Survey crews map farmland, power lines and quarries that lie far from a mains socket. They need an unmanned petrol helicopter with a single main rotor. It must carry a heavy instrument pod or a forward-looking camera for an hour, then refuel on site. Two people unload it from a van, fit the main blades and fly it from grass or a dusty track in dry weather.

If the engine stops, the crew must still be able to steer it down. The failure of one on-board battery must not end control. The engine is turned over with the crew's hand-held starter, which has a 13 mm hexagon socket. The pod bolts on under the mast with four M5 screws on a 100 mm square.

This is a middle-priced professional tool: cost matters, but less than a lost aircraft. The maker is a small unmanned-aircraft firm with a general workshop for metal and plastics. It can call on outside foundries, moulders, composite shops, heat treaters and catalogue suppliers.

| Target | Value |
|---|---|
| Volume | 40 a year |
| Pod under the mast | 12 kg; 300 mm across, 140 mm fore and aft, 250 mm high |
| Camera load at the nose | 3 to 5 kg, shielded from rotor shake |
| Flight time | 1 hour |
| Empty mass | 16 kg at most |
| Take-off mass | 32 kg at most |
| Space in the van, main blades off | 2.5 m long, 0.8 m wide, 0.9 m high |
| Touchdown at full mass | 0.5 m/s without lasting bend |

**Design reasoning**

**What 32 kg asks of rotor and engine**

Hover needs 32 × 9.81 = 314 N of lift. A 2,146 mm rotor sweeps 3.62 m², so the ideal power is 314 × √(314 / (2 × 1.225 × 3.62)) = 1.9 kW. At an assumed rotor efficiency of 0.6 that is 3.1 kW. The tail takes about 0.3 kW more. An 80 cc air-cooled boxer twin gives 4.9 kW at 8,500 rpm, of which about 4.6 kW reaches the mast. That leaves 1.2 kW for climb and gusts.

| Rotor | Hover power at the mast | Length in the van | Verdict |
|---|---|---|---|
| 1.8 m | 3.7 kW | shorter | little reserve left |
| 2.146 m | 3.1 kW | 2.24 m | chosen |
| 2.7 m | 2.5 kW | 2.52 m | too long |

The tail shaft stands 1,450 mm behind the mast. The discs then clear each other by 1,450 − 1,073 − 193 = 184 mm.

**Keeping the weight near the mast**

The engine stands 146 mm ahead of the mast and works against the long boom. The two 2-litre tanks sit beside the mast, their middle 20 mm behind it, so burning 3 kg of petrol shifts the balance by about 2 mm. The pod hangs from two bars under the mast. The camera rides on nose rails, where it balances the tail; I estimate that about 4 kg there brings the balance under the mast, so a pod flown alone needs that much ballast at the nose. A 4 kg bag of shot is strapped to the tray for this; 3 kg would leave the balance 511 / 32 = 16 mm behind the mast at full mass.

Two 4 mm side plates, 168 mm apart inside, tie together the engine plate, two bearing decks and the landing gear.

**From 8,500 to 1,340 rpm between two plates**

The ratio is 6.33. A single belt stage from a 30-tooth pulley would need 190 teeth, a wheel 302 mm across. Even from 18 teeth it would be 181 mm, too wide for the plates. Two gear stages would fit, but would pass the engine's firing pulses straight on. I take a 15 mm belt at 2:1, then a steel pinion of 18 teeth on an acetal wheel of 57. At the peak of 33 N m the gear teeth see 33 / 0.057 = 580 N over a 34 mm face, about 20 MPa; the life of warm acetal at that stress must be worked out and bench-run.

A centrifugal clutch lets the engine start and idle with the rotor still. The freewheel sits in the large pulley, above the take-off to the tail. With the engine dead, the main rotor still drives the tail rotor, so that the aircraft should steer down. It is rated at 28.5 N m and carries 11.

**A head that damps itself**

A head without a flybar has fewer parts, but leaves all damping to the autopilot. I keep a flybar with paddles and mix its motion with the swashplate's.

Each 0.43 kg blade pulls 0.43 × 0.58 × 140.5² = 4.9 kN, or 5.2 kN with its grip. The M6 class 12.9 screw on the spindle sees 5,200 / 20.1 = 260 MPa, against a proof stress of 970; its preload and fatigue are to be worked out before release. A needle thrust bearing rated at 26 kN takes the pull while the blade pitches.

At 12° of pitch a blade tries to flatten with about 0.8 N m, or 26 N at its 30.5 mm arm. The mixing lever passes 19/41 of that, 12 N, to the swashplate. Three servos move the swashplate. Each gives 1.1 / 0.020 = 55 N rated and 160 N stalled, against 24 N for both blades together.

**Driving a tail rotor 1.4 m away**

A toothed belt down the boom is light, but the boom grows 1,303 × 23e-6 × 50 = 1.5 mm over 50 °C and would change its tension. I take a 10 × 1 mm aluminium tube between bevel gears, with sliding hexagons at both ends.

The tube turns at 6,375 rpm. Three bearings in the boom leave a longest span of 330 mm, which whirls near 14,000 rpm. Two would leave about 420 mm and 8,700 rpm, a margin of only a third.

Peak mast torque asks 33 / 1.45 = 23 N of tail thrust. I estimate 34 N net from 150 mm blades, still to be tested. Holding the tail blades at 10° takes about 20 N at the pushrod, against the servo's 40 N rated. Full 25° takes 46 N, against 100 N stalled, so it is for moments only.

**Shake at the nose**

The rotor turns at 22 Hz. Four gel bushes of 8 N/mm in series with the two 22 × 1 mm rails give about 23 N/mm. A 4 kg camera then swings at √(23,000 / 4) / 2π = 12 Hz, and 3 to 5 kg at 14 to 11 Hz. Bolted to the rails without gel, 4 kg would sit near 23 Hz, on the rotor's beat. The autopilot hangs separately on four soft silicone balls.

**Materials and processes at 40 a year**

Forty sets pay for no moulds or dies, so shapes are cut from stock or printed.

| Pieces | Material | Process | What it asks of the shape |
|---|---|---|---|
| Side frames, decks, engine plate | 6061-T6 | laser; decks then bored | flat outlines; the top deck's seats bored in one set-up |
| Skids, bows, posts | 6061-T6 | bent, coped, welded, then heat-treated as one | vent holes under the legs |
| Boom, drive tube, rails, struts | 6061-T6 tube | sawn | joints by clamp, plug or bonded end |
| Hub, grips, swashplate, levers | 7075-T6 | milled, turned | open bearing seats |
| Mast, spindle, clutch, pinion | 42CrMo4 | turned, milled or hobbed; hardened where they wear | few shoulders |
| Layshaft | 16MnCr5 | turned, case-hardened, ground | hard race for the freewheel |
| Main gear, payload blocks | acetal | hobbed; milled | wide teeth |
| Trays, baffle, fin | 5052-H32 | laser, bent where needed | one thickness per piece |
| Shroud, fan, paddles | PA12 | powder printed | curved skins and vanes without tooling |

Engine, belt, pulleys, bevel gears, bearings, servos, carbon blades, fuel bottles, silencer and all electronics but the power board are bought.

**Power, leads and hoses**

Two 7.4 V, 4 Ah packs feed one board, each through its own fuse and ideal diode. The load is 27 W in hover, so one pack alone lasts 29.6 / 27 = 1.1 hours. Each load on the board has its own fuse. Ignition passes both an autopilot switch and a hand switch, and either stops the engine. The tail servo's lead is tied along the boom, and plug leads stay at the front. Each tank's hose runs from a felt pick-up to a filter at the carburettor.

**Building it and getting back in**

Layshaft and mast go on the lower deck first, then engine, belt and top deck. The start shaft's bearing centres the engine before it is screwed down, once the first side frame is on. Landing gear, swashplate, head, boom, trays and tanks follow. For a new belt the head and controls come off and the top deck lifts away. The gear in each end of the boom is a cartridge, set by its own shim.

**Check against the brief**

| Target | Verdict |
|---|---|
| 12 kg pod | Missed in flight: the mount bears it (29 N on each hole gives 10 MPa in the bars at rest, against a yield of 276), but with full tanks the take-off limit leaves 32 − 18.8 − 3 = 10 kg, of which about 4 kg is ballast at the nose. The hour with it needs 16 kg empty and at most 32 − 16 − 12 − 2.2 = 1.8 kg of ballast, so before release more weight must move from behind the mast to ahead of it. The camera, heavier than that ballast, then needs a removable counterweight behind the mast, for which 32 − 16 − 5 − 3 = 8 kg is free; a new balance sum must hold with either load. Failing that, would the buyer take a pod of 32 − 18.8 − 4 − 2.2 = 7 kg? |
| Pod space | Met at rest: 468 mm between the skids, 278 mm to the ground and about 158 mm fore and aft, for 300, 250 and 140. How much of the 28 mm below the pod the bows give up at touchdown must be calculated. The bars are 11 mm high and reach 1 mm below the side plates; 10 mm square bars on the same screws would end 1 mm above the plates' edges, and a 300 mm pod would foul them |
| Nose load, 3 to 5 kg | Shielded only in part: swings at 11 to 14 Hz by calculation; to be tested. At 3 kg, 1 / ((22.4 / 14)² − 1) = 0.64 of the rotor's shake still passes, so softer bushes are needed. For balance 3 kg wants 1 kg of shot beside it, which cuts that share to about 0.4, and 5 kg wants a counterweight |
| 1 hour | Missed with 12 kg of payload and ballast: 32 − 18.8 − 12 leaves 1.2 kg of fuel, about half an hour. With full tanks to be tested: 3.6 kW × 0.6 kg/kWh = 2.2 kg of the 3 kg carried |
| Empty mass 16 kg | Missed: estimated 18.8 kg, to be weighed; 2.8 kg must come out before release, and a weighed parts list has to show which plates, tubes and bought parts can give it without losing needed stiffness |
| Take-off mass 32 kg | Missed with the 12 kg pod, which with its ballast makes 18.8 + 12 + 4 = 34.8 kg before any fuel; with lighter pods met only by trading payload for fuel |
| Van space | Met: 2.24 × 0.69 × 0.80 m with flybar crosswise and on its stop |
| 0.5 m/s touchdown | To be tested; estimated to spring back up to 0.75 m/s at 31 kg |
| Steering with a dead engine | Drive path provided; to be tested in flight |
| One battery lost | Met by calculation at nominal capacity: after an hour's flight on both, the other still holds 29.6 − 13.5 = 16 Wh, or 36 minutes to land |
| Starter and pod interfaces | Met: 13 mm hexagon, four M5 holes on 100 mm |
| Two people, refuelling, dust | Each lifts 18.8 / 2 = 9.4 kg; petrol goes in at the bottle caps. Engine air is filtered, but belt and main gear run open and need a dust cover, not drawn yet |
| 40 a year, middle price | Processes suit the volume; not costed, which takes a priced parts list |

One weak spot must go before any flight: the boom's own swing is estimated at 40 to 42 Hz, close to twice rotor speed at 44.7 Hz, and could crack it in the air. Before the model that follows is released, its boom or struts must be stiffened until the boom swings well above that, which may cost ballast. Tapping the boom while the aircraft hangs by its rotor head must show this before the ground run, since skids on the ground change the swing. The model does not yet have any of these changes: it still has the unstiffened boom and struts, the 18.8 kg empty mass and the old balance, and lacks the removable counterweight.

Weak spots still open:
- A touchdown near 1 m/s leaves a slight set in the bows. If the buyer, still to be asked, wants that covered, the bows need a thicker wall.
- The nose tray's thin side may yield under a sideways knock of about 22 N on a free end. Its hanging arms must be made wider or thicker, and the tray then tested hung in all four bushes.

design.py (build123d, millimetres) builds the pieces and their assembly, and ends with product, the parts list, where each made piece names the folder of its shop programs. Part 1 of 5:

FILE: design.py
"""Petrol single-rotor survey helicopter: 80 cc twin, Bell-Hiller head, shaft-driven tail, payload rails.

x points to the aircraft's left, y aft, z up; the mast stands on x = y = 0.
"""
import math
from collections import defaultdict
from contextlib import contextmanager
from functools import cache

from build123d import *


# ---- Threads
PITCH = {3: 0.5, 4: 0.7, 5: 0.8, 6: 1.0}
CLEAR = {3: 3.4, 4: 4.5, 5: 5.5, 6: 6.6}
WASHERS = {3: (3.2, 7, 0.5), 4: (4.3, 9, 0.8), 5: (5.3, 10, 1), 6: (6.4, 12, 1.6)}  # ISO 7089
LEAD_IN, TIGHT = 0.4, 0.01

# ---- Ball bearings: bore, outside, width
BEARINGS = {"623": (3, 10, 4), "684": (4, 9, 4), "686": (6, 13, 5), "688": (8, 16, 5), "6000": (10, 26, 8),
            "6001": (12, 28, 8), "6800": (10, 19, 5), "6801": (12, 21, 5), "6805": (25, 37, 7), "6900": (10, 22, 6), "6902": (15, 28, 7)}
FLOAT, KEEPER_GAP = 1, 2.8  # room behind a floating outer ring; from a fixed one to the screws whose washers hold it in
RING_RELIEF = 0.5  # the floor of a blind seat stands so far clear of the inner ring
CIRCLIPS = {12: (1, 11.5, 1.8, 3.3), 25: (1.2, 23.9, 3, 4.4)}  # DIN 471: thickness, groove, width, lugs

# ---- Landing gear
GEAR_D = 18
SKID_WALL, BOW_WALL = 1.5, 2.5  # heat-treated to T6 after welding, the bows spring back from a touchdown at 0.75 m/s and 31 kg
SKID_X, SKID_Z, SKID_FRONT, SKID_REAR = 243, 12, -290, 336
TIP_R, TIP_ANGLE, TIP_RUN = 80, 30, 35  # upturned tip
BOW_Y, BOW_Z, BOW_R = (-103, 226), 230, 115
VENT_D = 3  # under each leg: the bows breathe through the open skids while they are welded and heat-treated
COLLAR_Y, COLLAR_LEN = (-140, 245), 14
POST_X, POST_TOP, POST_D, POST_FLARE = 94, 257, 16, 20
FOOT_T, FOOT_SCREW_Z, FOOT_PITCH = 5, 270, 18

# ---- Frames
FRAME_X, FRAME_T = 84, 4
FRAME_OUT = FRAME_X + FRAME_T
SPACERS = [(-242, 435), (-242, 341), (244, 300)]
SWITCH_AT, SWITCH_PITCH = (-220, 352), 38
DECK_Z, DECK_T, DECK_SCREWS = 520, 10, (-165, -127)
DECK_TOP = DECK_Z + DECK_T
LOWER_Z, LOWER_SCREWS = 382, (-34, 116)  # lower deck
LOWER_TOP = LOWER_Z + DECK_T
PILLARS = [(-58, -34), (58, -34), (-45, 116), (45, 116)]
SPIGOT_D, SPIGOT_LEN = 8, 3.5  # the pillars' ends locate one deck on the other
BED_Z, BED_T, BED_SCREWS = 326, 8, (-160, -72, -32)
BED_TOP = BED_Z + BED_T
BELLY_Z, BELLY_BAR, BELLY_DEPTH, BELLY_PITCH = 285, 10, (-7, 4), 100  # payload mount under the mast: four M5 holes on a square; the bars reach 1 below the frames

# ---- Transmission
MODULE, PINION_TEETH, GEAR_TEETH, GEAR_Z, GEAR_WEB = 2, 18, 57, 466, 12
GEAR_FACE, BACKLASH = (-12, 22), 0.15  # the teeth's ends, from the web's underside
LAY_Y, LAY_D = MODULE * (PINION_TEETH + GEAR_TEETH) / 2, 12 + TIGHT  # k6, for two 6001 bearings
BELT_PITCH, BELT_TEETH, BELT_W, BELT_Z = 5, 135, 15, 508  # 5MGT
SMALL_TEETH, LARGE_TEETH, BELT_CENTRES = 30, 60, 221.2
ENGINE_Y = LAY_Y - BELT_CENTRES
BELT_BACK, IDLER_D, IDLER_RUN, IDLER_SLOT = 1.2, 40, 82, (-54, -24)  # the slot slackens the belt by 5 mm, or stretches it by 4
FREEWHEEL_BORE, FREEWHEEL_D, FREEWHEEL_LEN = 20, 26, 26  # HFL2026
BEVEL_MODULE, BEVEL_FACE, BEVEL_TEETH, MITRE_TEETH = 1.25, 6, 30, 20
MAST_D, MAST_TOP, MAST_BOLT_Z, GEAR_PIN_Z = 12, 650, 636, 450
MAST_SLIDE, MAST_THICK, MAST_TAPER = MAST_D - 0.04, 15, (542, 554)  # the swashplate's ball slides on the thin length
WHEEL_BACK, PINION_BACK, MITRE_BACK = 28, 30, 21  # mounting distances of the bevel gears
PINION_PIN_Z, GEAR_SCREW_R = 448.5, 22
BEVEL_ROOM, BEVEL_SIDE, BEVEL_ROOF, BEVEL_FILL = 42, 22, 20, 29
BEVEL_SCREWS, BEVEL_DOWELS = [(x, y) for x in (-17, 17) for y in (22, 44)], [(-17, 33), (17, 33)]  # from the layshaft
DOWEL_D, DOWEL_SUNK, DOWEL_TIGHT = 2.5, 6, 0.02  # ISO 8734 pins, pressed into holes reamed under size

# ---- Engine and cooling
ENGINE_BOLT, CARB_BOLT, CARB_Z, THROTTLE_Z = 30, 21, 324, 309
HUB_Z, FAN_Z, FAN_SCREW_R, CLUTCH_Z, CLUTCH_D, CLUTCH_SCREW_R = 432, 438, 25, 464, 60, 15
FLYWHEEL_D, FLYWHEEL_RIM = 140, 16
TAPER_D, TAPER, TAPER_LEN, TAPER_DRAW = 17, 1 / 10, 15.5, 0.6  # the hub's cone, and how far its screw draws it up the crankshaft's
KEY_W, KEY_LEN, KEY_R, KEY_Z, CRANK_WASHER = 4, 12, 5.7, 7, (8.4, 21, 4)
MAGNET_D, MAGNET_H, MAGNET_R, MAGNET_LIP, MAGNET_SIGHT = 4, 4, 26, 1.5, 2.5  # the Hall sensor's target, shut in between a lip in the hub and the fan
SENSOR_W, SENSOR_Y, SENSOR_GAP, SENSOR_PLAY = 12, (20, 44), 1, 0.5  # it reaches through the baffle to just under the hub
SPARK_LEAD = 28  # degrees before top dead centre, where the key points along the cylinders
SHOE_SLOT_R, SHOE_SLOT_W, SHOE_LEAF, SHOE_ANGLES = 22, 3.4, 3.8, (-10, -40, -170)  # the leaf's root, its end, and the shoe's tip
BAFFLE_Z, BAFFLE_T, BAFFLE_SIZE, BAFFLE_SCREW, BAFFLE_BEND = 422, 1, (97, 79.5), 20, 1.5
DUCT_X, DUCT_Y, DUCT_DROP = (38, 78), 34, 32  # the baffle's tabs, down both sides of each cylinder
BELL_VENTS, BELL_VENT_D, BELL_VENT_R = 12, 8, 24
CLUTCH_BORE, CLUTCH_GAP, SLEEVE_HOLE = 12.55, 0.2, 6.3  # on the start shaft; shoe to liner at rest; for the steel sleeves round the fan's screws
BELL_SEAT_Z, PULLEY_SCREW_Z, PULLEY_TOP, START_PIN_Z, START_TOP = 480, 494, 518, 536, 559
RING_Z, RING_T, RING_R, INLET_R = 491, 3, 68, 46
STANDOFFS = [(x, y) for x in (-50, 50) for y in (-27, 27)]
SHROUD = [(398, 103, 83), (420, 101, 83), (445, 95, 81), (472, 81, 75), (RING_Z, 66, 66)]  # height, half width, half length
SHROUD_WALL, FILTER_TILT = 1.8, 12
PORT_X, PORT_Y, PIPE_Z, PIPE_D = 58, -100, 354, 20  # exhaust ports
PIPE_RUN, PIPE_R, PIPE_ANGLE, INLET_X, FLANGE_T, FLANGE_BOLT = 110, 80, 15, 17, 4, 18
STUB_LEN, PIPE_GAP, COUPLER_GRIP = 20, 20, 16  # the silencer's inlets, the bellows ahead of them, and each clamped end
SILENCER_D, SILENCER_Y, HANGER_Y = 64, 380, 700
BAND_T, BAND_SQUEEZE = 2, 0.3  # firesleeve, which keeps the silencer's heat out of hangers, boom and tray

# ---- Servos and ball links
SERVO_HOLES, SERVO_ROW, SERVO_AXIS, SERVO_ARM, SERVO_BALL = (-34.85, 14.65), 10, 10.5, 20, 21
POST_T, POST_SCREW = 7, 7.5
BALL_D, BALL_FOOT, BALL_HEAD, EYE_LEN, ROD_GAP = 7, 4, 3.5, 15, 8
SHORT_LINK, CROSSED_LINK, RADIUS_LINK = 26, 22, 24
THROTTLE_X, THROTTLE_SERVO_Y, THROTTLE_SWING = -28, -66, 75

# ---- Swashplate and rotor head; in the head, x runs along the spindle and y along the flybar
HEAD_TURN, TEETER, BLADE_POSE, PADDLE_POSE = -20.5, 16, 8.5, 5.5
SWASH_Z, SWASH_DROP, INNER_FACE, SWASH_FOOT = 569, 10.5, 19, -14.5
SIDE_BALL, REAR_BALL, SERVO_OFFSET = (28, -16), 32, 18.5  # three balls, 120 degrees apart
GUIDE_Y, GUIDE_T, GUIDE_EYE, GUIDE_SCREWS, ROLLER_D = 42, 6, 590, (-13, -21), 8
WASHOUT_Z = SWASH_Z + RADIUS_LINK
WASHOUT_FACE, WASHOUT_PIVOT, GUIDE_PIN_X, GUIDE_PIN_D = 12, -4, 9.5, 3
LEVER_T, LEVER_GAP, LINK_RELIEF = 5, 0.5, 2
HUB_BOTTOM, SPINDLE_Z, FLYBAR_Z, YOKE_R, YOKE_X, NECK_W = 618, 666, 692, 12, 42, 26
DAMPER_D, DAMPER_LEN, DAMPER_SQUEEZE, TEETER_SLOT = 19, 8, 0.4, (12.4, 15)  # the spindle teeters 4 degrees each way
GRIP_X, THRUST_X, SPINDLE_END, FORK_X, BOLT_X, FORK_GAP, GRIP_H, BOLT_D = 44, 63, 81, 94, 118, 18, 31, 8
BACKING_RING, RETAINER = (10.05, 21.5, 5), (6.1, 14, 3)  # bore, outside and thickness; both hardened, for the blade's pull of 5.2 kN
ARM_FACE, MIX_SWASH, MIX_FLYBAR = 21, -22, 19  # 0.87 degrees of pitch a millimetre of swashplate, and half the teeter
SEESAW_W, SEESAW_H, SEESAW_END, SEESAW_BALL = 16, 14, 48, 30
CAGE_X, CAGE_Y = 26, -9
FLYBAR_D, FLYBAR_END, WEIGHT_AT, PADDLE_AT, PADDLE_TIP = 4, 300, 220, 260, 358
PADDLE_PIN, PADDLE_NUT = 22, 32  # from the paddle's root
ROTOR_D = 2146

# ---- Boom and tail
BOOM_D, BOOM_WALL, BOOM_Z, BOOM_FRONT, TAIL_Y = 38, 1, 416, 114, 1450
SOCKET = (-60, -30)
PLUG_FLANGE, PLUG_LEN, PLUG_WAIST, PLUG_SCREW, MESH_SHIM = 3, 27, 22.5, 17, 0.5  # a plug in each end of the boom carries that end's gear; its shim sets the mesh
BOOM_REAR, BOOM_SCREW_Y = TAIL_Y + SOCKET[1] - PLUG_FLANGE, BOOM_FRONT + PLUG_SCREW
INPUT_HEAD, INPUT_BORE, DOG_AF, DOG_LEN, DOG_COLLAR, DOG_SHANK, DOG_PLAY = 4, 5.8, 6, 11, 1, 14, 2  # the drive tube slides in both gears' shafts
SADDLE_Y, SADDLE_SCREWS = 240, (-21, -9)
CLAMP_T, CLAMP_H, CLAMP_GAP, CLAMP_X = 12, 22.5, 0.5, 23
TRAY_CLAMP_Y, SERVO_CLAMP_Y, STRUT_CLAMP_Y, STRUT_LUG = 427, 1000, 1110, (14, -31)
CUP_Y = (450, 780, 1110)  # drive tube bearings
CASE_R, PINCH_Y, PINCH_Z, COVER_T, COVER_BOSS = 22, -50, 26.5, 4, 7
COVER_SCREWS, COVER_DOWELS, BRACKET_SCREWS = [(-22, 18.2), (-22, -18.2), (18.2, 0)], [(0, 18.2), (0, -18.2)], (4, 15)
LOCK_Y, LOCK_X, MITRE_WAY = BOOM_REAR - PLUG_SCREW - TAIL_Y, -21, 28  # the screw through case, boom and plug; the hole that the mitre gear goes in by
SLIDER_X, BRIDGE_X, TAIL_HUB_X, TAIL_ARM, TAIL_BOLT = -41, -51, -81, 15, 43
TAIL_BLADE, TAIL_CHORD = 150, 38  # 42 N before it stalls, 34 N less the fin's share; the engine's peak torque asks 23
CRANK_Y, CRANK_IN, CRANK_Z = -24, 26, 25.5
SLEEVE_LEN, STUD_FOOT, STUD_H = 32, 15, 5  # pushed 20 mm off its axis, the slider would cock only above a friction of 0.8
PITCH_RING, PITCH_LIP = (-3, 4), 1  # its faces, from the stud toward the rotor
ROD_GUIDE_Y, ROD_GUIDE = 1247, Vector(-22.2, 44.8)  # the pushrod at mid travel, from the boom's axis
TAIL_SERVO_AT, COMPASS_Y = (-8, 1068), 955
FIN_X, FIN_T = 23, 2
FIN_CLAMP_Y, FIN_CLAMP_Z, FIN_CLAMP_T = -110, (12, -23), 8  # on four screws the fin rings at 35 and 160 Hz, clear of both rotors' 22, 45 and 106
TIE_Y, LEAD_AT = (540, 820, 880), (-10, 19)
CLIP_X, COAX_CLIP_Y, LOW_CLIP = FRAME_X - 3, (85, -55, -146, -232), (105, 318)  # inside the frames
OUTER_CLIP = (-78, 345)
STRUT_D, STRUT_EYE_T, STRUT_START, STRUT_SHIM = 8, 5, 18, 3

# ---- Tanks
TANK_X, TANK_Y, TANK_Z = (91, 177), (-48, 88), (295, 495)
TANK_ROD_D, TANK_RODS = 12, [(-52, 452), (92, 452), (-22, 289), (70, 289)]
STRAP_T = 3

# ---- Payload rails
RAIL_D, RAIL_WALL, RAIL_X, RAIL_Z, RAIL_Y = 22, 1, 104, 486, (-600, -62)
RAIL_CLAMP_Y, RAIL_SCREW = (-211, -78), 16
BLOCK_Y, BLOCK_LEN, BLOCK_H, BLOCK_SCREW, BLOCK_SIDE, BLOCK_R, STUD_TOP = (-583, -387), 34, 20, 15, 19.5, 4, 12
GEL_D, GEL_NECK, GEL_SLEEVE, GEL_ABOVE, GEL_BELOW, FENDER = 14, 9, 6, 2, 6, (4.3, 15, 1)
SHEET_T, BEND_R = 1.5, 2
CARRIER_X, CARRIER_Z, CARRIER_Y, CARRIER_TAB = 77, 403, (-548, -412), 98
BAG_Y, BAG_TOP, BELT_X, WEBBING, BAG_SEAMS = (-592, -430), 456, 28, 25, (-538, -484)
ANTENNA_AT = (56, -421)

# ---- Avionics tray
TRAY_X, TRAY_Y, TRAY_H = 64, (225, 475), 68
TRAY_Z = BOOM_Z + CLAMP_H
CLINCH_HOLE = 4.2  # self-clinching nut M3
BAR_X, BAR_W, BAR_TOP, BAR_SCREW_Z, SIDE_SCREW = 20, 12, 73.5, 62, (371, 25.5)
BOARD_Y, BOARD_SIZE, BOARD_HOLES, BOARD_T = 277, (112, 56), (104, 48), 1.6
PLUGS = {"right servo": (-35, -22), "throttle servo": (-21, -22), "ignition": (-7, -22), "rear servo": (7, -22), "left servo": (21, -22), "tail servo": (35, -22),
         "autopilot": (-28, 22), "modem": (-4, 22), "front battery": (13, 22), "rear battery": (35, 22)}  # sockets on the board
KEEPER_X, KEEPER_H, BOARD_LIFT, GROMMET_Z, GROMMET_HOLE = 38, 40, 12, (30, 56), 16
GROMMET_D, GROMMET_BORE, GROMMET_LIP = 21, 12, 2
BATTERY, BATTERY_Y, TAPE_T, FOAM_T, AUTOPILOT_Y = (105, 25, 35), (406, 446), 2, 4, 344  # on edge, with 15 mm for a finger on both sides
AUTOPILOT, AUTOPILOT_PITCH, MODEM, MODEM_LIFT = (74, 68, 60), (60, 54), (36, 62, 16), 22
# On four damper balls the autopilot swings at 10 Hz, and feels a quarter of the rotor's shake and next to none of the engine's.
DAMPER_BALL_X, DAMPER_BALL_PITCH, DAMPER_BALL_H, DAMPER_BALL_NECK, CRADLE_X, CRADLE_T, CRADLE_LIFT = 49, 50, 15, 7, 57, 1, 6

X, Y, Z = Vector(1, 0, 0), Vector(0, 1, 0), Vector(0, 0, 1)
SIDES = (1, -1)
UP = (Align.CENTER, Align.CENTER, Align.MIN)


# ======== Features, used inside BuildPart ========
def block(xs, ys, zs, mode=Mode.ADD):
    with Locations(tuple((a + b) / 2 for a, b in (xs, ys, zs))):
        Box(*[abs(b - a) for a, b in (xs, ys, zs)], mode=mode)


def boss(d, at, way, length, mode=Mode.ADD):
    with Locations(Plane(at, z_dir=way)):
        Cylinder(d / 2, length, align=UP, mode=mode)


def hole(d, at, way, depth):
    boss(d, at, way, depth, Mode.SUBTRACT)


def tapped(d, at, way, depth):
    """A blind thread, with the core drilled two pitches deeper."""
    hole(d, at, way, depth)
    hole(d - PITCH[d], at, way, depth + 2 * PITCH[d])


def seat(d, at, way, depth):
    """A bore with a lead-in chamfer."""
    hole(d, at, way, depth)
    with Locations(Plane(at, z_dir=way)):
        Cone(d / 2 + LEAD_IN, d / 2, LEAD_IN, align=UP, mode=Mode.SUBTRACT)


def bearing_seat(code, at, way):  # N7, for the standard bearing of that number
    _, outside, width = BEARINGS[code]
    seat(outside - TIGHT, at, way, width)


def floating_seat(code, at, way):  # G7: the outer ring slides in it, and takes no thrust
    _, outside, width = BEARINGS[code]
    seat(outside + TIGHT, at, way, width + FLOAT)


def keeper_spots(code, *angles):
    return [polar(BEARINGS[code][1] / 2 + KEEPER_GAP, angle) for angle in angles]


def prism(face, plane, low, high, mode=Mode.ADD):
    extrude(plane.offset(low) * face, amount=high - low, dir=plane.z_dir, mode=mode)


def outline(*corners):
    """A face through corners (x, y) or (x, y, radius)."""
    with BuildSketch() as sketch:
        Polygon(*[c[:2] for c in corners], align=None)
        for x, y, r in (c for c in corners if len(c) > 2):
            fillet(sketch.vertices().sort_by_distance((x, y, 0))[0], r)
    return sketch.sketch


def mirrored(*corners):
    """The right half's corners, and the same on the left."""
    return outline(*corners, *[(-c[0], *c[1:]) for c in corners[::-1] if c[0]])


def lobes(*circles):
    """Circles (x, y, radius), each joined to the first by tangents."""
    x0, y0, r0 = circles[0]
    with BuildSketch() as sketch:
        for x, y, r in circles:
            with Locations((x, y)):
                Circle(r)
        for x, y, r in circles[1:]:
            way, open_by = math.atan2(y - y0, x - x0), math.acos((r0 - r) / math.hypot(x - x0, y - y0))
            ends = [(x0, y0, r0, -1), (x, y, r, -1), (x, y, r, 1), (x0, y0, r0, 1)]
            Polygon(*[(a + c * math.cos(way + s * open_by), b + c * math.sin(way + s * open_by)) for a, b, c, s in ends], align=None)
    return sketch.sketch


def turned(start, outside, inside=(), edge=LEAD_IN):
    """Revolves steps (diameter, up to z) about z from start; outer corners are chamfered."""
    def stairs(steps):
        return [(d / 2, z) for (d, top), low in zip(steps, [start] + [s[1] for s in steps]) for z in (low, top)]
    ring = stairs(outside) + stairs(inside or [(0, outside[-1][1])])[::-1]
    points = []
    for a, b, c in zip(ring[-1:] + ring, ring, ring[1:] + ring[:1]):
        u, v = Vector(a) - Vector(b), Vector(c) - Vector(b)
        if edge and b[0] and v.cross(u).Z > 0 and min(u.length, v.length) > 2.4 * edge:
            points += [tuple(Vector(b) + w.normalized() * edge)[:2] for w in (u, v)]
        else:
            points.append(b)
    revolve(Plane.XZ * outline(*points), Axis.Z)


def polar(r, degrees):
    return r * math.cos(math.radians(degrees)), r * math.sin(math.radians(degrees))


def flank(module, teeth, steps):
    """(radius, half tooth angle in radians) up a 20 degree involute, from base or root to tip."""
    pitch = module * teeth / 2
    base = pitch * math.cos(math.radians(20))
    low, tip = max(base, pitch - 1.25 * module), pitch + module
    involute = lambda r: math.tan(math.acos(base / r)) - math.acos(base / r)
    half = (math.pi * module / 2 - BACKLASH) / (2 * pitch) + involute(pitch)
    return [(r, half - involute(r)) for r in (low + (tip - low) * k / steps for k in range(steps + 1))]


def spur(teeth):
    """The outline of a spur gear, with a tooth on +x."""
    side, root = flank(MODULE, teeth, 2), MODULE * (teeth / 2 - 1.25)
    with BuildSketch() as sketch:
        with BuildLine():
            for k in range(teeth):
                spot = lambda r, a: polar(r, 360 * k / teeth + math.degrees(a))
                rise, fall = [spot(r, -a) for r, a in side], [spot(r, a) for r, a in side[::-1]]
                foot = side[0][1]
                ThreePointArc(*rise)
                Line(rise[-1], fall[0])
                ThreePointArc(*fall)
                gap = [spot(root, foot), spot(root, 2 * math.pi / teeth - foot)]
                Polyline(*([fall[-1], *gap, spot(side[0][0], 2 * math.pi / teeth - foot)] if side[0][0] > root else gap))
        make_face()
    return sketch.sketch


def tube_along(path, d, wall):
    with BuildSketch(Plane(path @ 0, z_dir=path % 0)) as ring:
        Circle(d / 2)
        Circle(d / 2 - wall, mode=Mode.SUBTRACT)
    sweep(ring.sketch, path)


def aerofoil(plane, chord, thick, nose):
    """A symmetric section; its nose lies at +nose on the plane's x."""
    back = [(nose - chord * s, thick * t / 2) for s, t in ((1, 0.12), (0.7, 0.62), (0.3, 1), (0.08, 0.72))]
    with BuildSketch() as section:
        with BuildLine():
            Spline(*back, (nose, 0), *[(x, -y) for x, y in back[::-1]])
            Line((back[0][0], -back[0][1]), back[0])
        make_face()
    return plane * section.sketch


def root_of(miss, a, b):
    """Secant search for the value that closes a linkage or a belt."""
    while abs(miss(b)) > 1e-7:
        a, b = b, b - miss(b) * (b - a) / (miss(b) - miss(a))
    return b


# ======== Landing gear ========
def make_skid():
    with BuildPart() as skid:
        with BuildLine(Plane.YZ) as path:
            Line((SKID_REAR, 0), (SKID_FRONT, 0))
            tip = JernArc((SKID_FRONT, 0), (-1, 0), TIP_R, -TIP_ANGLE)
            Line(tip @ 1, tip @ 1 + (tip % 1) * TIP_RUN)
        tube_along(path.wire(), GEAR_D, SKID_WALL)
        for y in BOW_Y:
            hole(VENT_D, (0, y, GEAR_D / 2), -Z, 2 * SKID_WALL)
    return skid.part


BOW_RISE, BOW_START = BOW_Z - SKID_Z, 5


def make_bow():
    """Origin between the skids' axes; both ends are coped to the skids."""
    with BuildPart() as bow:
        with BuildLine(Plane.XZ) as path:
            FilletPolyline((SKID_X, BOW_START), (SKID_X, BOW_RISE), (-SKID_X, BOW_RISE), (-SKID_X, BOW_START), radius=BOW_R)
        tube_along(path.wire(), GEAR_D, BOW_WALL)
        for side in SIDES:
            hole(GEAR_D + 0.2, (side * SKID_X, -GEAR_D, 0), Y, 2 * GEAR_D)
    return bow.part


def make_gear_post():
    """Origin on the bow's axis; it flares into the weld."""
    with BuildPart() as post:
        revolve(Plane.XZ * outline((0, 4), (POST_FLARE / 2, 4), (POST_FLARE / 2, 7), (POST_D / 2, 14), (POST_D / 2, POST_TOP - BOW_Z), (0, POST_TOP - BOW_Z)), Axis.Z)
        hole(GEAR_D, (-GEAR_D, 0, 0), X, 2 * GEAR_D)
        tapped(5, (0, 0, POST_TOP - BOW_Z), -Z, 11)
    return post.part


def make_gear_foot():
    """Origin on the post's top, +x outboard; the upright stands inside the frame."""
    inner = FRAME_X - POST_X
    with BuildPart() as foot:
        prism(outline((inner - 8, -15), (9, -15, 7), (9, 15, 7), (inner - 8, 15)), Plane.XY, 0, FOOT_T)
        block((inner - 8, inner), (-15, 15), (FOOT_T, 19))
        hole(CLEAR[5], (0, 0, 0), Z, FOOT_T)
        for side in SIDES:
            hole(4, (inner, side * FOOT_PITCH / 2, FOOT_SCREW_Z - POST_TOP), -X, 8)
    return foot.part


# ======== Frames ========
PLATE_SCREWS = ([(y, DECK_Z + DECK_T / 2) for y in DECK_SCREWS] + [(y, LOWER_Z + DECK_T / 2) for y in LOWER_SCREWS]
                + [(y, BED_Z + BED_T / 2) for y in BED_SCREWS])
BELLY_Y = [side * BELLY_PITCH / 2 for side in SIDES]
CROSS_SCREWS = SPACERS + [(SADDLE_Y, BOOM_Z + z) for z in SADDLE_SCREWS] + [(y, BELLY_Z) for y in BELLY_Y]
FOOT_SCREWS = [(y + side * FOOT_PITCH / 2, FOOT_SCREW_Z) for y in BOW_Y for side in SIDES]
RAIL_SCREWS = [(y, RAIL_Z + side * RAIL_SCREW) for y in RAIL_CLAMP_Y for side in SIDES]


def make_side_frame():
    """Drawn flat: x is the station along the aircraft, y the height. Left whole and bright beside the lower half of the tank, it shields that from the exhaust header."""
    low = POST_TOP + FOOT_T
    with BuildPart() as frame:
        with BuildSketch():
            add(outline((-250, 315, 8), (-228, 315, 20), (-200, 322, 40), (-156, 304, 50), (-132, low, 8), (-86, low, 5), (-82, 279, 8),
                        (200, 279, 8), (206, low, 5), (248, low, 6), (256, 300, 20), (256, 424, 10), (170, 432, 40), (74, 512, 30),
                        (-86, 512, 12), (-110, 535, 16), (-186, 535, 50), (-250, 498, 50)))
            add(outline((-198, 338, 12), (-112, 338, 30), (-90, 372, 30), (-90, 480, 18), (-198, 480, 18)), mode=Mode.SUBTRACT)  # cylinder window
            for y, z, d in [(-224, 412, 30), (-230, 458, 20), (-188, 507, 16), (-107, 502, 20), (-68, 426, 22), (-64, 383, 34), (-116, 308, 32)]:
                with Locations((y, z)):
                    Circle(d / 2, mode=Mode.SUBTRACT)
            with Locations((-146, 509)):
                SlotOverall(32, 22, rotation=90, mode=Mode.SUBTRACT)
            add(outline((-34, 404, 16), (118, 404, 10), (74, 440, 20), (66, 494, 16), (-34, 494, 16)), mode=Mode.SUBTRACT)  # behind the tank
            add(outline((114, 298, 16), (226, 298, 16), (226, 376, 16), (114, 376, 16)), mode=Mode.SUBTRACT)
            with Locations((179, 402)):
                SlotOverall(94, 28, mode=Mode.SUBTRACT)
            with Locations(SWITCH_AT):
                RectangleRounded(14, 26, 3, mode=Mode.SUBTRACT)
                with GridLocations(0, SWITCH_PITCH, 1, 2):
                    Circle(CLEAR[3] / 2, mode=Mode.SUBTRACT)
            with Locations(*PLATE_SCREWS, *CROSS_SCREWS, *FOOT_SCREWS, *RAIL_SCREWS, *TANK_RODS):
                Circle(CLEAR[4] / 2, mode=Mode.SUBTRACT)
        extrude(amount=FRAME_T)
    return frame.part


def spacer(d, length, thread, depth):
    with BuildPart() as rod:
        turned(0, [(d, length)])
        tapped(thread, (0, 0, 0), Z, depth)
        tapped(thread, (0, 0, length), -Z, depth)
    return rod.part


def make_spacer_rod():
    return spacer(8, 2 * FRAME_X, 4, 13)


def make_pillar():
    height = DECK_Z - LOWER_TOP
    with BuildPart() as pillar:
        turned(-SPIGOT_LEN, [(SPIGOT_D - 0.02, 0), (12, height), (SPIGOT_D - 0.02, height + SPIGOT_LEN)])
        tapped(5, (0, 0, -SPIGOT_LEN), Z, 12)
        tapped(5, (0, 0, height + SPIGOT_LEN), -Z, 12)
    return pillar.part


def make_belly_bar():
    with BuildPart() as bar:
        block((-FRAME_X, FRAME_X), (-BELLY_BAR / 2, BELLY_BAR / 2), BELLY_DEPTH)
        for side in SIDES:
            tapped(4, (side * FRAME_X, 0, 0), -side * X, 12)
            hole(5, (side * BELLY_PITCH / 2, 0, BELLY_DEPTH[0]), Z, BELLY_DEPTH[1] - BELLY_DEPTH[0])
    return bar.part


def make_ring_standoff():
    return spacer(9, DECK_Z - RING_Z - RING_T, 4, 10)


def make_tank_rod():
    return spacer(TANK_ROD_D, TANK_X[1] - FRAME_OUT, 4, 11)


SIDE_SERVO_Y, SIDE_SERVO_X, REAR_SERVO_Y = SIDE_BALL[1] + SERVO_OFFSET, SIDE_BALL[0] + SERVO_BALL, REAR_BALL + SERVO_BALL
POST_FEET = (SERVO_HOLES[0] - POST_SCREW, SERVO_HOLES[1] + POST_SCREW)
DECK_TAPS = ([(side * (SIDE_SERVO_X + POST_T / 2), SIDE_SERVO_Y - h) for side in SIDES for h in POST_FEET]
             + [(SERVO_OFFSET - h, REAR_SERVO_Y + POST_T / 2) for h in POST_FEET] + [(x, GUIDE_Y + GUIDE_T / 2) for x in GUIDE_SCREWS])
MAST_KEEPERS = keeper_spots("6902", 90, 270)
LAY_KEEPERS = [(x, LAY_Y + y) for x, y in keeper_spots("6001", 0, 180)]


def make_top_deck():
    """Ring plate and upper bearing plate in one, its three seats bored in one set-up. Only the mast's bearing is fixed here."""
    with BuildPart() as deck:
        with BuildSketch():
            add(mirrored((50, ENGINE_Y - 43), (60, ENGINE_Y - 28, 10), (FRAME_X, ENGINE_Y - 28), (FRAME_X, ENGINE_Y + 28), (62, ENGINE_Y + 28, 7), (36, -84, 20),
                         (40, -50, 10), (68, -44, 10), (68, 72, 20), (54, 126, 10)))
            add(outline((-30, -88), (-63, -76, 10), (-68, -34), (-30, -34)))  # carries the idler
            with Locations((sum(IDLER_SLOT) / 2, ENGINE_Y + IDLER_RUN)):
                SlotCenterToCenter(IDLER_SLOT[1] - IDLER_SLOT[0], 7.5, mode=Mode.SUBTRACT)
            with Locations((0, ENGINE_Y)):
                with BuildSketch(mode=Mode.PRIVATE) as nose:
                    Circle(math.hypot(50, 43))
                    Rectangle(100, 140, align=(Align.CENTER, Align.MAX), mode=Mode.INTERSECT)
                add(nose.sketch)
                for turn in (0, 90, 180, 270):
                    add(Rot(0, 0, turn) * outline((21, -11, 5), (42, -30, 5), (50, 0, 30), (42, 30, 5), (21, 11, 5)) if turn % 180 else
                        Rot(0, 0, turn) * outline((21, -11, 5), (38, -19, 5), (70, -15, 5), (70, 15, 5), (38, 19, 5), (21, 11, 5)), mode=Mode.SUBTRACT)
            add(outline((-13, -86, 8), (22, -86, 8), (26, -36, 8), (-13, -36, 8)), mode=Mode.SUBTRACT)
            add(mirrored((30, 96, 6), (30, 116, 6)), mode=Mode.SUBTRACT)
            add(outline((-11, 22, 5), (24, 22, 5), (24, 41.5, 5), (-11, 41.5, 5)), mode=Mode.SUBTRACT)  # rear servo arm
            for s in SIDES:
                add(outline((s * 20, -27, 5), (s * 44, -27, 5), (s * 50, 30, 5), (s * 35, 30, 5), (s * 20, 0, 10)), mode=Mode.SUBTRACT)  # side servo arms
                add(outline((s * 22, 50, 5), (s * 48, 50, 5), (s * 57, 72, 5), (s * 51, 102, 5), (s * 41, 102, 5), (s * 22, 76, 5)), mode=Mode.SUBTRACT)
        extrude(amount=DECK_T)
        for y, code, cut in ((ENGINE_Y, "6000", floating_seat), (0, "6902", bearing_seat), (LAY_Y, "6001", floating_seat)):
            cut(code, (0, y, 0), Z)
            hole(BEARINGS[code][1] - 4, (0, y, 0), Z, DECK_T)
        for x, y in PILLARS:
            hole(CLEAR[5], (x, y, 0), Z, DECK_T)
            hole(SPIGOT_D, (x, y, 0), Z, SPIGOT_LEN + 0.5)
        for x, y in STANDOFFS:
            hole(CLEAR[4], (x, ENGINE_Y + y, 0), Z, DECK_T)
        for x, y in DECK_TAPS + MAST_KEEPERS:
            hole(3, (x, y, 0), Z, DECK_T)
        for side in SIDES:
            for y in DECK_SCREWS:
                tapped(4, (side * FRAME_X, y, DECK_T / 2), -side * X, 12)
    return deck.part


def make_lower_deck():
    """Only the layshaft's bearing is fixed here, beside the bevel gears."""
    front, rear = LOWER_SCREWS
    with BuildPart() as deck:
        with BuildSketch():
            add(mirrored((30, front - 9), (FRAME_X, front - 9), (FRAME_X, front + 9), (50, front + 9, 10), (24, 8, 20), (24, 76, 20), (46, rear - 9, 10),
                         (FRAME_X, rear - 9), (FRAME_X, rear + 9)))
            with Locations((0, 34.5)):
                RectangleRounded(32, 30, 8, mode=Mode.SUBTRACT)
            with Locations((0, front + 5)):
                SlotOverall(70, 13, mode=Mode.SUBTRACT)
        extrude(amount=DECK_T)
        for y, cut in ((0, floating_seat), (LAY_Y, bearing_seat)):
            cut("6001", (0, y, DECK_T), -Z)
            hole(24, (0, y, 0), Z, DECK_T)
        for x, y in PILLARS:
            hole(CLEAR[5], (x, y, 0), Z, DECK_T)
            hole(SPIGOT_D, (x, y, DECK_T), -Z, SPIGOT_LEN + 0.5)
        for x, y in LAY_KEEPERS:
            hole(3, (x, y, 0), Z, DECK_T)
        for x, y in BEVEL_SCREWS:
            hole(CLEAR[4], (x, LAY_Y + y, 0), Z, DECK_T)
        for x, y in BEVEL_DOWELS:
            hole(DOWEL_D - DOWEL_TIGHT, (x, LAY_Y + y, DECK_T), -Z, DOWEL_SUNK)
        for side in SIDES:
            for y in LOWER_SCREWS:
                tapped(4, (side * FRAME_X, y, DECK_T / 2), -side * X, 12)
    return deck.part


IGNITION_AT, IGNITION_PITCH = (46, -62), 62
BED_TAPS = ([(THROTTLE_X - SERVO_BALL - POST_T / 2, THROTTLE_SERVO_Y - h) for h in POST_FEET]
            + [(IGNITION_AT[0], IGNITION_AT[1] + side * IGNITION_PITCH / 2) for side in SIDES])


def make_engine_plate():
    """The engine's holes leave it 0.8 each way, to be centred by its start shaft."""
    with BuildPart() as plate:
        with BuildSketch():
            add(mirrored((42, -188, 12), (56, -170, 10), (FRAME_X, -170), (FRAME_X, -150), (66, -150, 7), (66, -82, 7), (FRAME_X, -82), (FRAME_X, -18)))
            with Locations((0, ENGINE_Y)):
                Circle(30, mode=Mode.SUBTRACT)
            add(outline((-45, -100, 8), (34, -100, 8), (34, -34, 8), (-45, -34, 8)), mode=Mode.SUBTRACT)
            with Locations(*[(side * 48, -130) for side in SIDES]):
                SlotOverall(52, 18, rotation=90, mode=Mode.SUBTRACT)
            with Locations(*[(side * 65, -52) for side in SIDES]):
                RectangleRounded(26, 28, 6, mode=Mode.SUBTRACT)
        extrude(amount=BED_T)
        with Locations((0, ENGINE_Y)), GridLocations(2 * ENGINE_BOLT, 2 * ENGINE_BOLT, 2, 2):
            Hole(CLEAR[6] / 2)
        for x, y in BED_TAPS:
            hole(3, (x, y, 0), Z, BED_T)
        for side in SIDES:
            for y in BED_SCREWS:
                tapped(4, (side * FRAME_X, y, BED_T / 2), -side * X, 12)
    return plate.part


# ======== Cooling, clutch and starter; origins on the crankshaft's axis ========
def make_shroud():
    def skin(less):
        rows = []
        for z, a, b in SHROUD:
            with BuildSketch(Plane.XY.offset(z - RING_Z)) as row:
                Ellipse(a - less, b - less - 0.01)
            rows.append(row.sketch)
        return rows
    with BuildPart() as shroud:
        loft(skin(0))
        with BuildPart(mode=Mode.SUBTRACT):
            loft(skin(SHROUD_WALL * 1.15))
            block((-120, 120), (-120, 120), (-3, 1), Mode.SUBTRACT)
        turned(FAN_Z + 24 - RING_Z, [(2 * INLET_R + 12, FAN_Z + 26 - RING_Z), (2 * INLET_R + 4, 0)], edge=0)  # leads the air into the fan's eye
        hole(2 * INLET_R, (0, 0, 0), -Z, RING_Z - FAN_Z)
        prism(mirrored((74, -100), (58, -70, 14)), Plane.XZ, -100, 100, Mode.SUBTRACT)  # arch over the crankcase
        for x, y in STANDOFFS:
            hole(CLEAR[4], (x, y, 0), -Z, 3)
    return shroud.part


def make_shroud_ring():
    with BuildPart() as ring:
        with BuildSketch():
            Circle(RING_R)
            Circle(INLET_R, mode=Mode.SUBTRACT)
            with Locations(*STANDOFFS):
                Circle(CLEAR[4] / 2, mode=Mode.SUBTRACT)
        extrude(amount=RING_T)
    return ring.part


BAFFLE_SCREWS = [(s * BAFFLE_SCREW, t * BAFFLE_SCREW) for s in SIDES for t in SIDES]


def baffle_plate():
    with BuildSketch() as plate:
        Ellipse(*BAFFLE_SIZE)
        Circle(23, mode=Mode.SUBTRACT)
        Rectangle(SENSOR_W + 2 * SENSOR_PLAY, SENSOR_Y[1] + SENSOR_PLAY, align=(Align.CENTER, Align.MIN), mode=Mode.SUBTRACT)
        with Locations(*[(side * (DUCT_X[0] + 40), 0) for side in SIDES]):
            Rectangle(80, 2 * (DUCT_Y + BAFFLE_BEND), mode=Mode.SUBTRACT)
        with Locations(*BAFFLE_SCREWS):
            Circle(CLEAR[4] / 2, mode=Mode.SUBTRACT)
    return plate.sketch


def make_air_baffle():
    """Shuts the shroud under the fan, so that the air has to leave through the fins and over the heads."""
    m = BAFFLE_T / 2
    with BuildPart() as baffle:
        prism(baffle_plate(), Plane.XY, 0, BAFFLE_T)
        for s in SIDES:
            tab = sheet_section((s * (DUCT_Y + 5), m), (s * (DUCT_Y - m), m), (s * (DUCT_Y - m), -DUCT_DROP), t=BAFFLE_T, r=BAFFLE_BEND)
            prism(tab, Plane.YZ, DUCT_X[0] + 2, DUCT_X[1])
            prism(tab, Plane.YZ, -DUCT_X[1], -DUCT_X[0] - 2)
    return baffle.part


FAN_HUB_TOP, KEYWAY_R = CLUTCH_Z - 4 - HUB_Z, KEY_R + KEY_W + 0.3
MAGNET_AT, MAGNET_POCKET = Vector(*polar(MAGNET_R, 90 - SPARK_LEAD), MAGNET_LIP), MAGNET_D + 0.1


def taper(low, high, more=0, mode=Mode.ADD):
    with Locations((0, 0, low)):
        Cone(*[(TAPER_D + more - TAPER * z) / 2 for z in (low, high)], high - low, align=UP, mode=mode)


def make_fan_hub():
    """Also the flywheel: with fan and clutch it has 0.001 kg m2, or 34 J at an idle of 2,500 rpm, over twice the work of compression.
    Drawn on with 16 kN, its cone holds 90 N m cold and 70 hot, against firing peaks of 42; the key only clocks it."""
    with BuildPart() as hub:
        turned(-6, [(FLYWHEEL_D, 3), (62, FAN_Z - HUB_Z), (39.97, FAN_HUB_TOP)], [(FLYWHEEL_D - 2 * FLYWHEEL_RIM, 0), (12, TAPER_LEN), (CRANK_WASHER[1] + 1, FAN_HUB_TOP)])
        taper(0, TAPER_LEN, mode=Mode.SUBTRACT)
        block((0, KEYWAY_R), (-KEY_W / 2, KEY_W / 2), (0, TAPER_LEN), Mode.SUBTRACT)
        for k in range(4):
            hole(4, (*polar(FAN_SCREW_R, 45 + 90 * k), 0), Z, FAN_Z - HUB_Z)
        for side in SIDES:
            tapped(4, (0, side * CLUTCH_SCREW_R, FAN_HUB_TOP), -Z, 13)
        hole(MAGNET_POCKET, MAGNET_AT, Z, FAN_Z - HUB_Z - MAGNET_LIP)
        with Locations(Plane(MAGNET_AT, z_dir=-Z)):
            Cone(MAGNET_POCKET / 2, 0, 0.3 * MAGNET_POCKET, align=UP, mode=Mode.SUBTRACT)  # the drill's point
        hole(MAGNET_SIGHT, MAGNET_AT, -Z, MAGNET_LIP)
    return hub.part


def make_fan():
    with BuildPart() as fan:
        turned(0, [(124, 4)], [(40.4, 4)], edge=0)
        with BuildSketch(Plane.XY.offset(4)):
            with PolarLocations(0, 8):
                SlotArc(Edge.make_three_point_arc(polar(35, 0), polar(48, 8), polar(60, 22)), 2.4)
        extrude(amount=18)
        with PolarLocations(FAN_SCREW_R, 4, 45):
            Hole(SLEEVE_HOLE / 2)
    return fan.part


def make_start_shaft():  # origin under the clutch
    with BuildPart() as shaft:
        turned(-6, [(44, 0), (12.5, BELL_SEAT_Z - CLUTCH_Z), (10, START_PIN_Z + 7 - CLUTCH_Z)], [(40, -4), (0, START_PIN_Z + 7 - CLUTCH_Z)])
        for side in SIDES:
            hole(CLEAR[4], (0, side * CLUTCH_SCREW_R, 0), -Z, 4)
        hole(3, (-5, 0, START_PIN_Z - CLUTCH_Z), X, 10)
    return shaft.part


def make_clutch():
    """Two shoes on leaves, cut from one disc and spring-tempered. Their tips lead as it turns clockwise: they touch at 3,700 rpm and hold 17 N m at 8,500.
    The leaves bear 220 MPa on a new liner, 350 when it is due for renewal and 750 if it is worn through, against a yield of 1,150."""
    rim, (root, end, tip), inner = CLUTCH_D / 2 - CLUTCH_GAP, SHOE_ANGLES, SHOE_SLOT_R - SHOE_SLOT_W / 2
    with BuildPart() as clutch:
        with BuildSketch():
            Circle(rim)
            for turn in (0, 180):
                for width, start, stop in ((rim - SHOE_LEAF - inner, root, end), (SHOE_SLOT_W, end, tip)):
                    SlotArc(Edge.make_three_point_arc(*[polar(inner + width / 2, turn + a) for a in (start, (start + stop) / 2, stop)]), width, mode=Mode.SUBTRACT)
                with Locations(polar(SHOE_SLOT_R + 5, turn + tip)):
                    SlotCenterToCenter(10, SHOE_SLOT_W, rotation=turn + tip, mode=Mode.SUBTRACT)
        extrude(amount=10)
        hole(CLUTCH_BORE, (0, 0, 0), Z, 10)
        for side in SIDES:
            hole(CLEAR[4], (0, side * CLUTCH_SCREW_R, 0), Z, 10)
    return clutch.part


def make_clutch_bell():  # origin on the lower bearing's face
    top = PULLEY_TOP - BELL_SEAT_Z
    with BuildPart() as bell:
        turned(-17, [(66, 3), (32, 10), (25, top)], [(62, 0), (19 - TIGHT, 5), (16, top - 5), (19 - TIGHT, top)])  # two 6800 bearings
        for way in (X, Y):
            hole(4.1, way * 12.5 + Z * (PULLEY_SCREW_Z - BELL_SEAT_Z), -way, 2)  # the pulley's set screws stand in these
        with PolarLocations(BELL_VENT_R, BELL_VENTS):
            Hole(BELL_VENT_D / 2)  # they cool the liner and let its dust out
    return bell.part


def make_bell_sleeve():  # between the bell's two inner rings
    return tube(12.6, 1.25, PULLEY_TOP - BELL_SEAT_Z - 10)


def make_start_coupling():  # origin on the deck bearing's upper face
    low = DECK_Z + BEARINGS["6000"][2]
    with BuildPart() as coupling:
        turned(0, [(15, START_TOP - low)], [(10.03, 16), (0, START_TOP - low)])
        with BuildSketch(Plane.XY.offset(17)):
            Circle(10)
            RegularPolygon(6.5, 6, major_radius=False, mode=Mode.SUBTRACT)  # for a 13 mm socket
        extrude(amount=20, mode=Mode.SUBTRACT)
        hole(3, (-7.5, 0, START_PIN_Z - low), X, 15)
    return coupling.part


# ======== Reduction; shafts have their origins on the lower deck's top ========
def bevel_toe(teeth, mate):
    """Distance from the apex to the small end's face."""
    cone, angle = BEVEL_MODULE * math.hypot(teeth, mate) / 2, math.atan2(teeth, mate)
    return round((1 - BEVEL_FACE / cone) * (cone * math.cos(angle) + 1.25 * BEVEL_MODULE * math.sin(angle)), 1)


WHEEL_TOE, MITRE_TOE = bevel_toe(BEVEL_TEETH, MITRE_TEETH), bevel_toe(MITRE_TEETH, MITRE_TEETH)
WHEEL_PIN, MITRE_PIN = WHEEL_BACK - 4, MITRE_BACK - 3.5
MITRE_APEX, PINION_APEX = TAIL_Y - BOOM_REAR, BOOM_FRONT - LAY_Y  # from the boom's ends
INPUT_PIN = MITRE_APEX - MITRE_PIN
PINION_PIN = PINION_APEX - INPUT_PIN


def make_mast():
    """Thick through the upper bearing, where it bends most, and tapered above it, with no shoulder."""
    foot, thick, thin = LAY_D / 2, MAST_THICK / 2, MAST_SLIDE / 2
    low, high, top = (z - LOWER_TOP for z in (*MAST_TAPER, MAST_TOP))
    with BuildPart() as mast:
        revolve(Plane.XZ * outline((0, -8), (foot - LEAD_IN, -8), (foot, LEAD_IN - 8), (foot, 0), (thick, 0), (thick, low), (thin, high),
                                   (thin, top - LEAD_IN), (thin - LEAD_IN, top), (0, top)), Axis.Z)
        for z in (GEAR_PIN_Z, MAST_BOLT_Z):
            hole(5, (-8, 0, z - LOWER_TOP), X, 16)
    return mast.part


def make_mast_sleeve():  # carries the lift from the gear's hub to the upper bearing
    return tube(19, 1.9, DECK_Z - GEAR_Z - GEAR_WEB + 1)


def make_layshaft():
    """Its thick step is the freewheel's race, 0.2 longer than the pulley."""
    race, (clip, groove, *_) = PULLEY_TOP - LOWER_TOP, CIRCLIPS[12]
    with BuildPart() as shaft:
        turned(-11, [(LAY_D, -8.1 - clip), (groove, -8), (LAY_D, GEAR_Z + GEAR_FACE[1] + 2 - LOWER_TOP), (FREEWHEEL_D, race - FREEWHEEL_LEN - 0.2),
                     (FREEWHEEL_BORE, race), (LAY_D, DECK_Z + 8 - LOWER_TOP)])
        shoulders = shaft.faces().filter_by(Plane.XY).sort_by(Axis.Z)[3:-1]
        fillet([edge for face in shoulders for edge in face.inner_wires()[0].edges()], 0.5)
        for z in (BOOM_Z + WHEEL_PIN, PINION_PIN_Z):
            hole(4, (-8, 0, z - LOWER_TOP), X, 16)
    return shaft.part

def make_layshaft_sleeve():  # between the lower bearing and the bevel wheel
    return tube(14.6, 1.25, BOOM_Z + WHEEL_TOE - LOWER_TOP)


BEVEL_FOOT, BEVEL_STOP, BEVEL_END = LOWER_TOP - BOOM_Z, PINION_APEX - PLUG_FLANGE - MESH_SHIM, BOOM_SCREW_Y + 6 - LAY_Y
BEVEL_CUP, BEVEL_NECK = BEVEL_ROOM / 2 + 2.5, BEVEL_ROOM / 2 + 4


def make_bevel_case():
    """Origin at the gears' apex. Packed with grease and bedded in sealant on the lower deck; a shim on the socket's shoulder sets the pinion's mesh."""
    with BuildPart() as case:
        with BuildSketch(Plane.XY.offset(BEVEL_FOOT)):
            Circle(BEVEL_CUP)
            add(mirrored((BEVEL_SIDE, 0), (BEVEL_SIDE, BEVEL_NECK)))
        extrude(amount=BEVEL_ROOF - BEVEL_FOOT)
        prism(mirrored((BEVEL_SIDE, BEVEL_FOOT), (BEVEL_SIDE, BEVEL_SIDE, 17)), Plane.XZ, -BEVEL_END, -BEVEL_NECK)
        hole(BEVEL_ROOM, (0, 0, BEVEL_FOOT), Z, BEVEL_ROOF - 3.5 - BEVEL_FOOT)
        hole(22.4, (0, 0, 0), Z, BEVEL_ROOF)  # a gap seal on the wheel's hub
        seat(BOOM_D + 0.05, (0, BEVEL_END, 0), -Y, BEVEL_END - BEVEL_STOP)
        hole(30, (0, BEVEL_STOP, 0), -Y, BEVEL_STOP - 13)
        hole(CLEAR[5], (0, BOOM_SCREW_Y - LAY_Y, BEVEL_SIDE), -Z, 5)
        hole(4, (BEVEL_SIDE, BEVEL_FILL, 0), -X, 8)
        for x, y in BEVEL_SCREWS:
            tapped(4, (x, y, BEVEL_FOOT), Z, 7.5)
        for x, y in BEVEL_DOWELS:
            hole(DOWEL_D, (x, y, BEVEL_FOOT), Z, 5)
    return case.part


def make_pinion():  # origin level with the underside of the main gear's web
    low, teeth, top = BOOM_Z + WHEEL_BACK - GEAR_Z, GEAR_FACE[0] - 1, GEAR_FACE[1] + 2
    with BuildPart() as pinion:
        turned(low, [(22, teeth)])
        prism(spur(PINION_TEETH), Plane.XY, teeth, top)
        seat(12.02, (0, 0, top), -Z, top - low)
        hole(4, (-11, 0, PINION_PIN_Z - GEAR_Z), X, 22)
    return pinion.part


def make_main_gear():  # its teeth bear 18 MPa at the rated torque
    with BuildPart() as gear:
        prism(spur(GEAR_TEETH), Plane.XY, *GEAR_FACE)
        hole(94, (0, 0, GEAR_WEB), Z, GEAR_FACE[1] - GEAR_WEB)
        hole(94, (0, 0, 0), -Z, -GEAR_FACE[0])
        seat(30.05, (0, 0, 0), Z, GEAR_WEB)
        with PolarLocations(GEAR_SCREW_R, 6):
            Hole(CLEAR[4] / 2)
        with PolarLocations(37, 6, 30):
            Hole(8)
    return gear.part


def make_gear_hub():  # origin under the main gear
    with BuildPart() as hub:
        turned(GEAR_PIN_Z - 8 - GEAR_Z, [(28, -8), (56, 0), (30, GEAR_WEB - 1)], [(MAST_THICK + 0.03, GEAR_WEB - 1)])
        with PolarLocations(GEAR_SCREW_R, 6):
            Hole(2)
        hole(5, (-14, 0, GEAR_PIN_Z - GEAR_Z), X, 28)
    return hub.part


def make_mast_collar():  # origin on the upper bearing's face
    with BuildPart() as collar:
        turned(0, [(19, 4), (26, 14)], [(MAST_THICK + 0.03, 14)])
        hole(4, (13, 0, 9), -X, 7)
    return collar.part


# ======== Swashplate; origins at its centre ========
def make_servo_post():
    """Origin on the base, in the middle of the upright; the foot points away from the servo."""
    with BuildPart() as post:
        prism(outline((-4, 0), (POST_SCREW + 3.5, 0), (POST_SCREW + 3.5, 3), (4, 3), (4, 2 * SERVO_AXIS), (-4, 2 * SERVO_AXIS)), Plane.XZ, -POST_T / 2, POST_T / 2)
        hole(CLEAR[3], (POST_SCREW, 0, 0), Z, 3)
        for side in SIDES:
            hole(3, (0, -POST_T / 2, SERVO_AXIS + side * SERVO_ROW / 2), Y, POST_T)
    return post.part


SWASH_KEEPERS = keeper_spots("6805", 30, 150, 270)


def make_swash_outer():
    """Its bearing lies between a lip above and three washers below."""
    (side_x, side_y), rear = (SIDE_BALL[0] - BALL_FOOT, SIDE_BALL[1]), REAR_BALL - BALL_FOOT
    with BuildPart() as ring:
        prism(mirrored((4, -25, 10), (side_x, side_y - 4), (side_x, side_y + 4), (22, 13.5, 5), (4, 24, 3.2), (4, rear)), Plane.XY, SWASH_FOOT, -6)
        bearing_seat("6805", (0, 0, SWASH_FOOT), Z)
        hole(34, (0, 0, -6), -Z, 2)
        for x, y in SWASH_KEEPERS:
            hole(3, (x, y, -6), -Z, -6 - SWASH_FOOT)
        tapped(3, (0, rear, -SWASH_DROP), -Y, 5.5)
        for side in SIDES:
            tapped(3, (side * side_x, side_y, -SWASH_DROP), -side * X, 5.5)
    return ring.part


def make_swash_inner():
    """Its neck is tight in the bearing, between a shoulder and a circlip."""
    (bore, _, width), (clip, groove, *_) = BEARINGS["6805"], CIRCLIPS[25]
    with BuildPart() as ring:
        turned(SWASH_FOOT - 3, [(bore + TIGHT, SWASH_FOOT - clip - 0.1), (groove, SWASH_FOOT), (bore + TIGHT, SWASH_FOOT + width), (28, -4), (40, 3.5)], [(20, -3.5), (22.03, 3.5)])
        block((-INNER_FACE, INNER_FACE), (-INNER_FACE, INNER_FACE), (-20, 4), Mode.INTERSECT)
        for way in (X, -X, Y, -Y):
            tapped(3, way * INNER_FACE, -way, 5.5)
    return ring.part


def make_swash_guide():
    """A slotted post, drawn flat; origin on the deck. The roller goes in at the slot's wide top, above its travel."""
    eye, foot = GUIDE_EYE - DECK_TOP, GUIDE_SCREWS[1] - 4
    with BuildPart() as guide:
        with BuildSketch():
            add(outline((foot, 0), (8, 0), (8, eye + 8.5, 6), (-8, eye + 8.5, 6), (-8, 6, 1.6), (foot, 6)))
            with Locations((0, (eye + 18) / 2)):
                SlotCenterToCenter(eye - 18, ROLLER_D + 0.2, rotation=90, mode=Mode.SUBTRACT)
            with Locations((0, eye)):
                Circle(5.7, mode=Mode.SUBTRACT)
        extrude(amount=GUIDE_T / 2, both=True)
        for x in GUIDE_SCREWS:
            hole(CLEAR[3], (x, 0, 0), Y, 7)
    return guide.part


def make_guide_pin():  # holds the rear ball and carries the roller
    with BuildPart() as pin:
        turned(-12, [(3, 0), (5, 16)], edge=0.35)
        block((-0.6, 0.6), (-3, 3), (14.5, 16), Mode.SUBTRACT)  # screwdriver slot
    return pin.part


def make_guide_roller():
    with BuildPart() as roller:
        turned(-5, [(11, -3.8), (ROLLER_D, 3.8), (11, 5)], [(5.1, 5)], edge=0)
    return roller.part


# ======== Rotor head ========
def lever(*arms):
    """A lever on a 623 bearing, its seat open to +z; arms are the (x, y) of its ends."""
    prism(lobes((0, 0, 7), *[(x, y, 4) for x, y in arms]), Plane.XY, 0, LEVER_T)
    bearing_seat("623", (0, 0, LEVER_T), -Z)
    hole(7.5, (0, 0, 0), Z, LEVER_T)


def make_washout_base():  # slides on the mast, turned by the hub's two pins
    with BuildPart() as base:
        with BuildSketch():
            RectangleRounded(2 * GUIDE_PIN_X + 9, 2 * WASHOUT_FACE, 4)
        extrude(amount=6, both=True)
        seat(MAST_D + 0.05, (0, 0, 6), -Z, 12)
        for side in SIDES:
            hole(GUIDE_PIN_D + 0.1, (side * GUIDE_PIN_X, 0, 6), -Z, 12)
            tapped(3, (side * WASHOUT_PIVOT, -side * WASHOUT_FACE, 0), side * Y, 5.3)
    return base.part


WASHOUT_SHORT, WASHOUT_LONG, KNUCKLE = -INNER_FACE - BALL_FOOT - WASHOUT_PIVOT, CAGE_X - WASHOUT_PIVOT, 10
WASHOUT_REACH = WASHOUT_FACE + LEVER_GAP - KNUCKLE / 2


def make_washout_arm():
    with BuildPart() as arm:
        lever((WASHOUT_SHORT, 0), (WASHOUT_LONG, 0))
        boss(7.5, (WASHOUT_SHORT, 0, 0), -Z, WASHOUT_REACH)
        hole(3, (WASHOUT_LONG, 0, 0), Z, LEVER_T)
        tapped(3, (WASHOUT_SHORT, 0, -WASHOUT_REACH), Z, 7)
    return arm.part


def make_mixing_arm():
    """Cut back round the swashplate's ball, where the link leans in at full collective and cyclic."""
    with BuildPart() as arm:
        lever((MIX_SWASH, 0), (MIX_FLYBAR, 0))
        block((MIX_SWASH - 5, MIX_SWASH + 9), (-7, 7), (LEVER_T - LINK_RELIEF, LEVER_T), Mode.SUBTRACT)
        boss(5, (MIX_SWASH, 0, 0), Z, LEVER_T)
        for x in (MIX_SWASH, MIX_FLYBAR):
            hole(3, (x, 0, 0), Z, LEVER_T)
    return arm.part


EAR_IN, EAR_OUT = SEESAW_W / 2 + LEVER_GAP, SEESAW_W / 2 + LEVER_GAP + LEVER_T


def make_rotor_hub():
    """Origin where the spindle crosses the mast. The floor between the ears stops the seesaw."""
    low, pivot, lean = HUB_BOTTOM - SPINDLE_Z, FLYBAR_Z - SPINDLE_Z, math.radians(TEETER)
    side_view = lobes((0, 0, YOKE_R), (0, pivot, 9))
    edge = YOKE_R * math.hypot(1, 3 / math.sqrt(pivot ** 2 - 9)), 3 / math.sqrt(pivot ** 2 - 9)  # half width at z = 0, and its loss a millimetre
    floor = (pivot - SEESAW_H / 2 / math.cos(lean) - edge[0] * math.tan(lean)) / (1 - edge[1] * math.tan(lean))
    with BuildPart() as hub:
        boss(2 * YOKE_R, (-YOKE_X, 0, 0), X, 2 * YOKE_X)
        prism(side_view, Plane.YZ, -EAR_OUT, EAR_OUT)
        block((-EAR_OUT, EAR_OUT), (-YOKE_R, YOKE_R), (-YOKE_R - 2, 0))
        with BuildSketch(Plane.XY.offset(low)):
            RectangleRounded(NECK_W, 22, 7)
        extrude(amount=-low - YOKE_R - 2)
        block((-EAR_IN, EAR_IN), (-15, 15), (floor, 40), Mode.SUBTRACT)
        seat(MAST_D, (0, 0, low), Z, MAST_TOP - HUB_BOTTOM + 1)
        with BuildSketch(Plane.YZ):
            SlotOverall(TEETER_SLOT[1], TEETER_SLOT[0], rotation=90)
        extrude(amount=YOKE_X, both=True, mode=Mode.SUBTRACT)
        hole(5, (-NECK_W / 2, 0, MAST_BOLT_Z - SPINDLE_Z), X, NECK_W)
        for s in SIDES:
            seat(DAMPER_D - DAMPER_SQUEEZE, (s * YOKE_X, 0, 0), -s * X, DAMPER_LEN)
            seat(10 - TIGHT, (s * EAR_OUT, 0, pivot), -s * X, LEVER_T)  # 623 bearing
            hole(GUIDE_PIN_D - DOWEL_TIGHT, (s * GUIDE_PIN_X, 0, low), Z, 8)
            with BuildSketch():
                with Locations((s * CAGE_X, -s * 17)):
                    RectangleRounded(13, 20, 4.5)  # the flybar's pushrod passes here
            extrude(amount=YOKE_R, both=True, mode=Mode.SUBTRACT)
    return hub.part


def make_spindle():
    with BuildPart() as spindle:
        turned(-SPINDLE_END, [(10, SPINDLE_END)])
        for side in SIDES:
            tapped(6, (0, 0, side * SPINDLE_END), -side * Z, 17)
    return spindle.part


GRIP_RELIEF, GRIP_BORE = 17, 11  # clear of the inner ring; inside the needles' track, so that all of it is backed


def make_backing_ring():  # behind the thrust bearing's outer washer, which it keeps flat
    return make_ring(*BACKING_RING)


def make_retaining_washer():  # on the spindle's end, it covers the whole face of the bearing's inner ring
    return make_ring(*RETAINER)
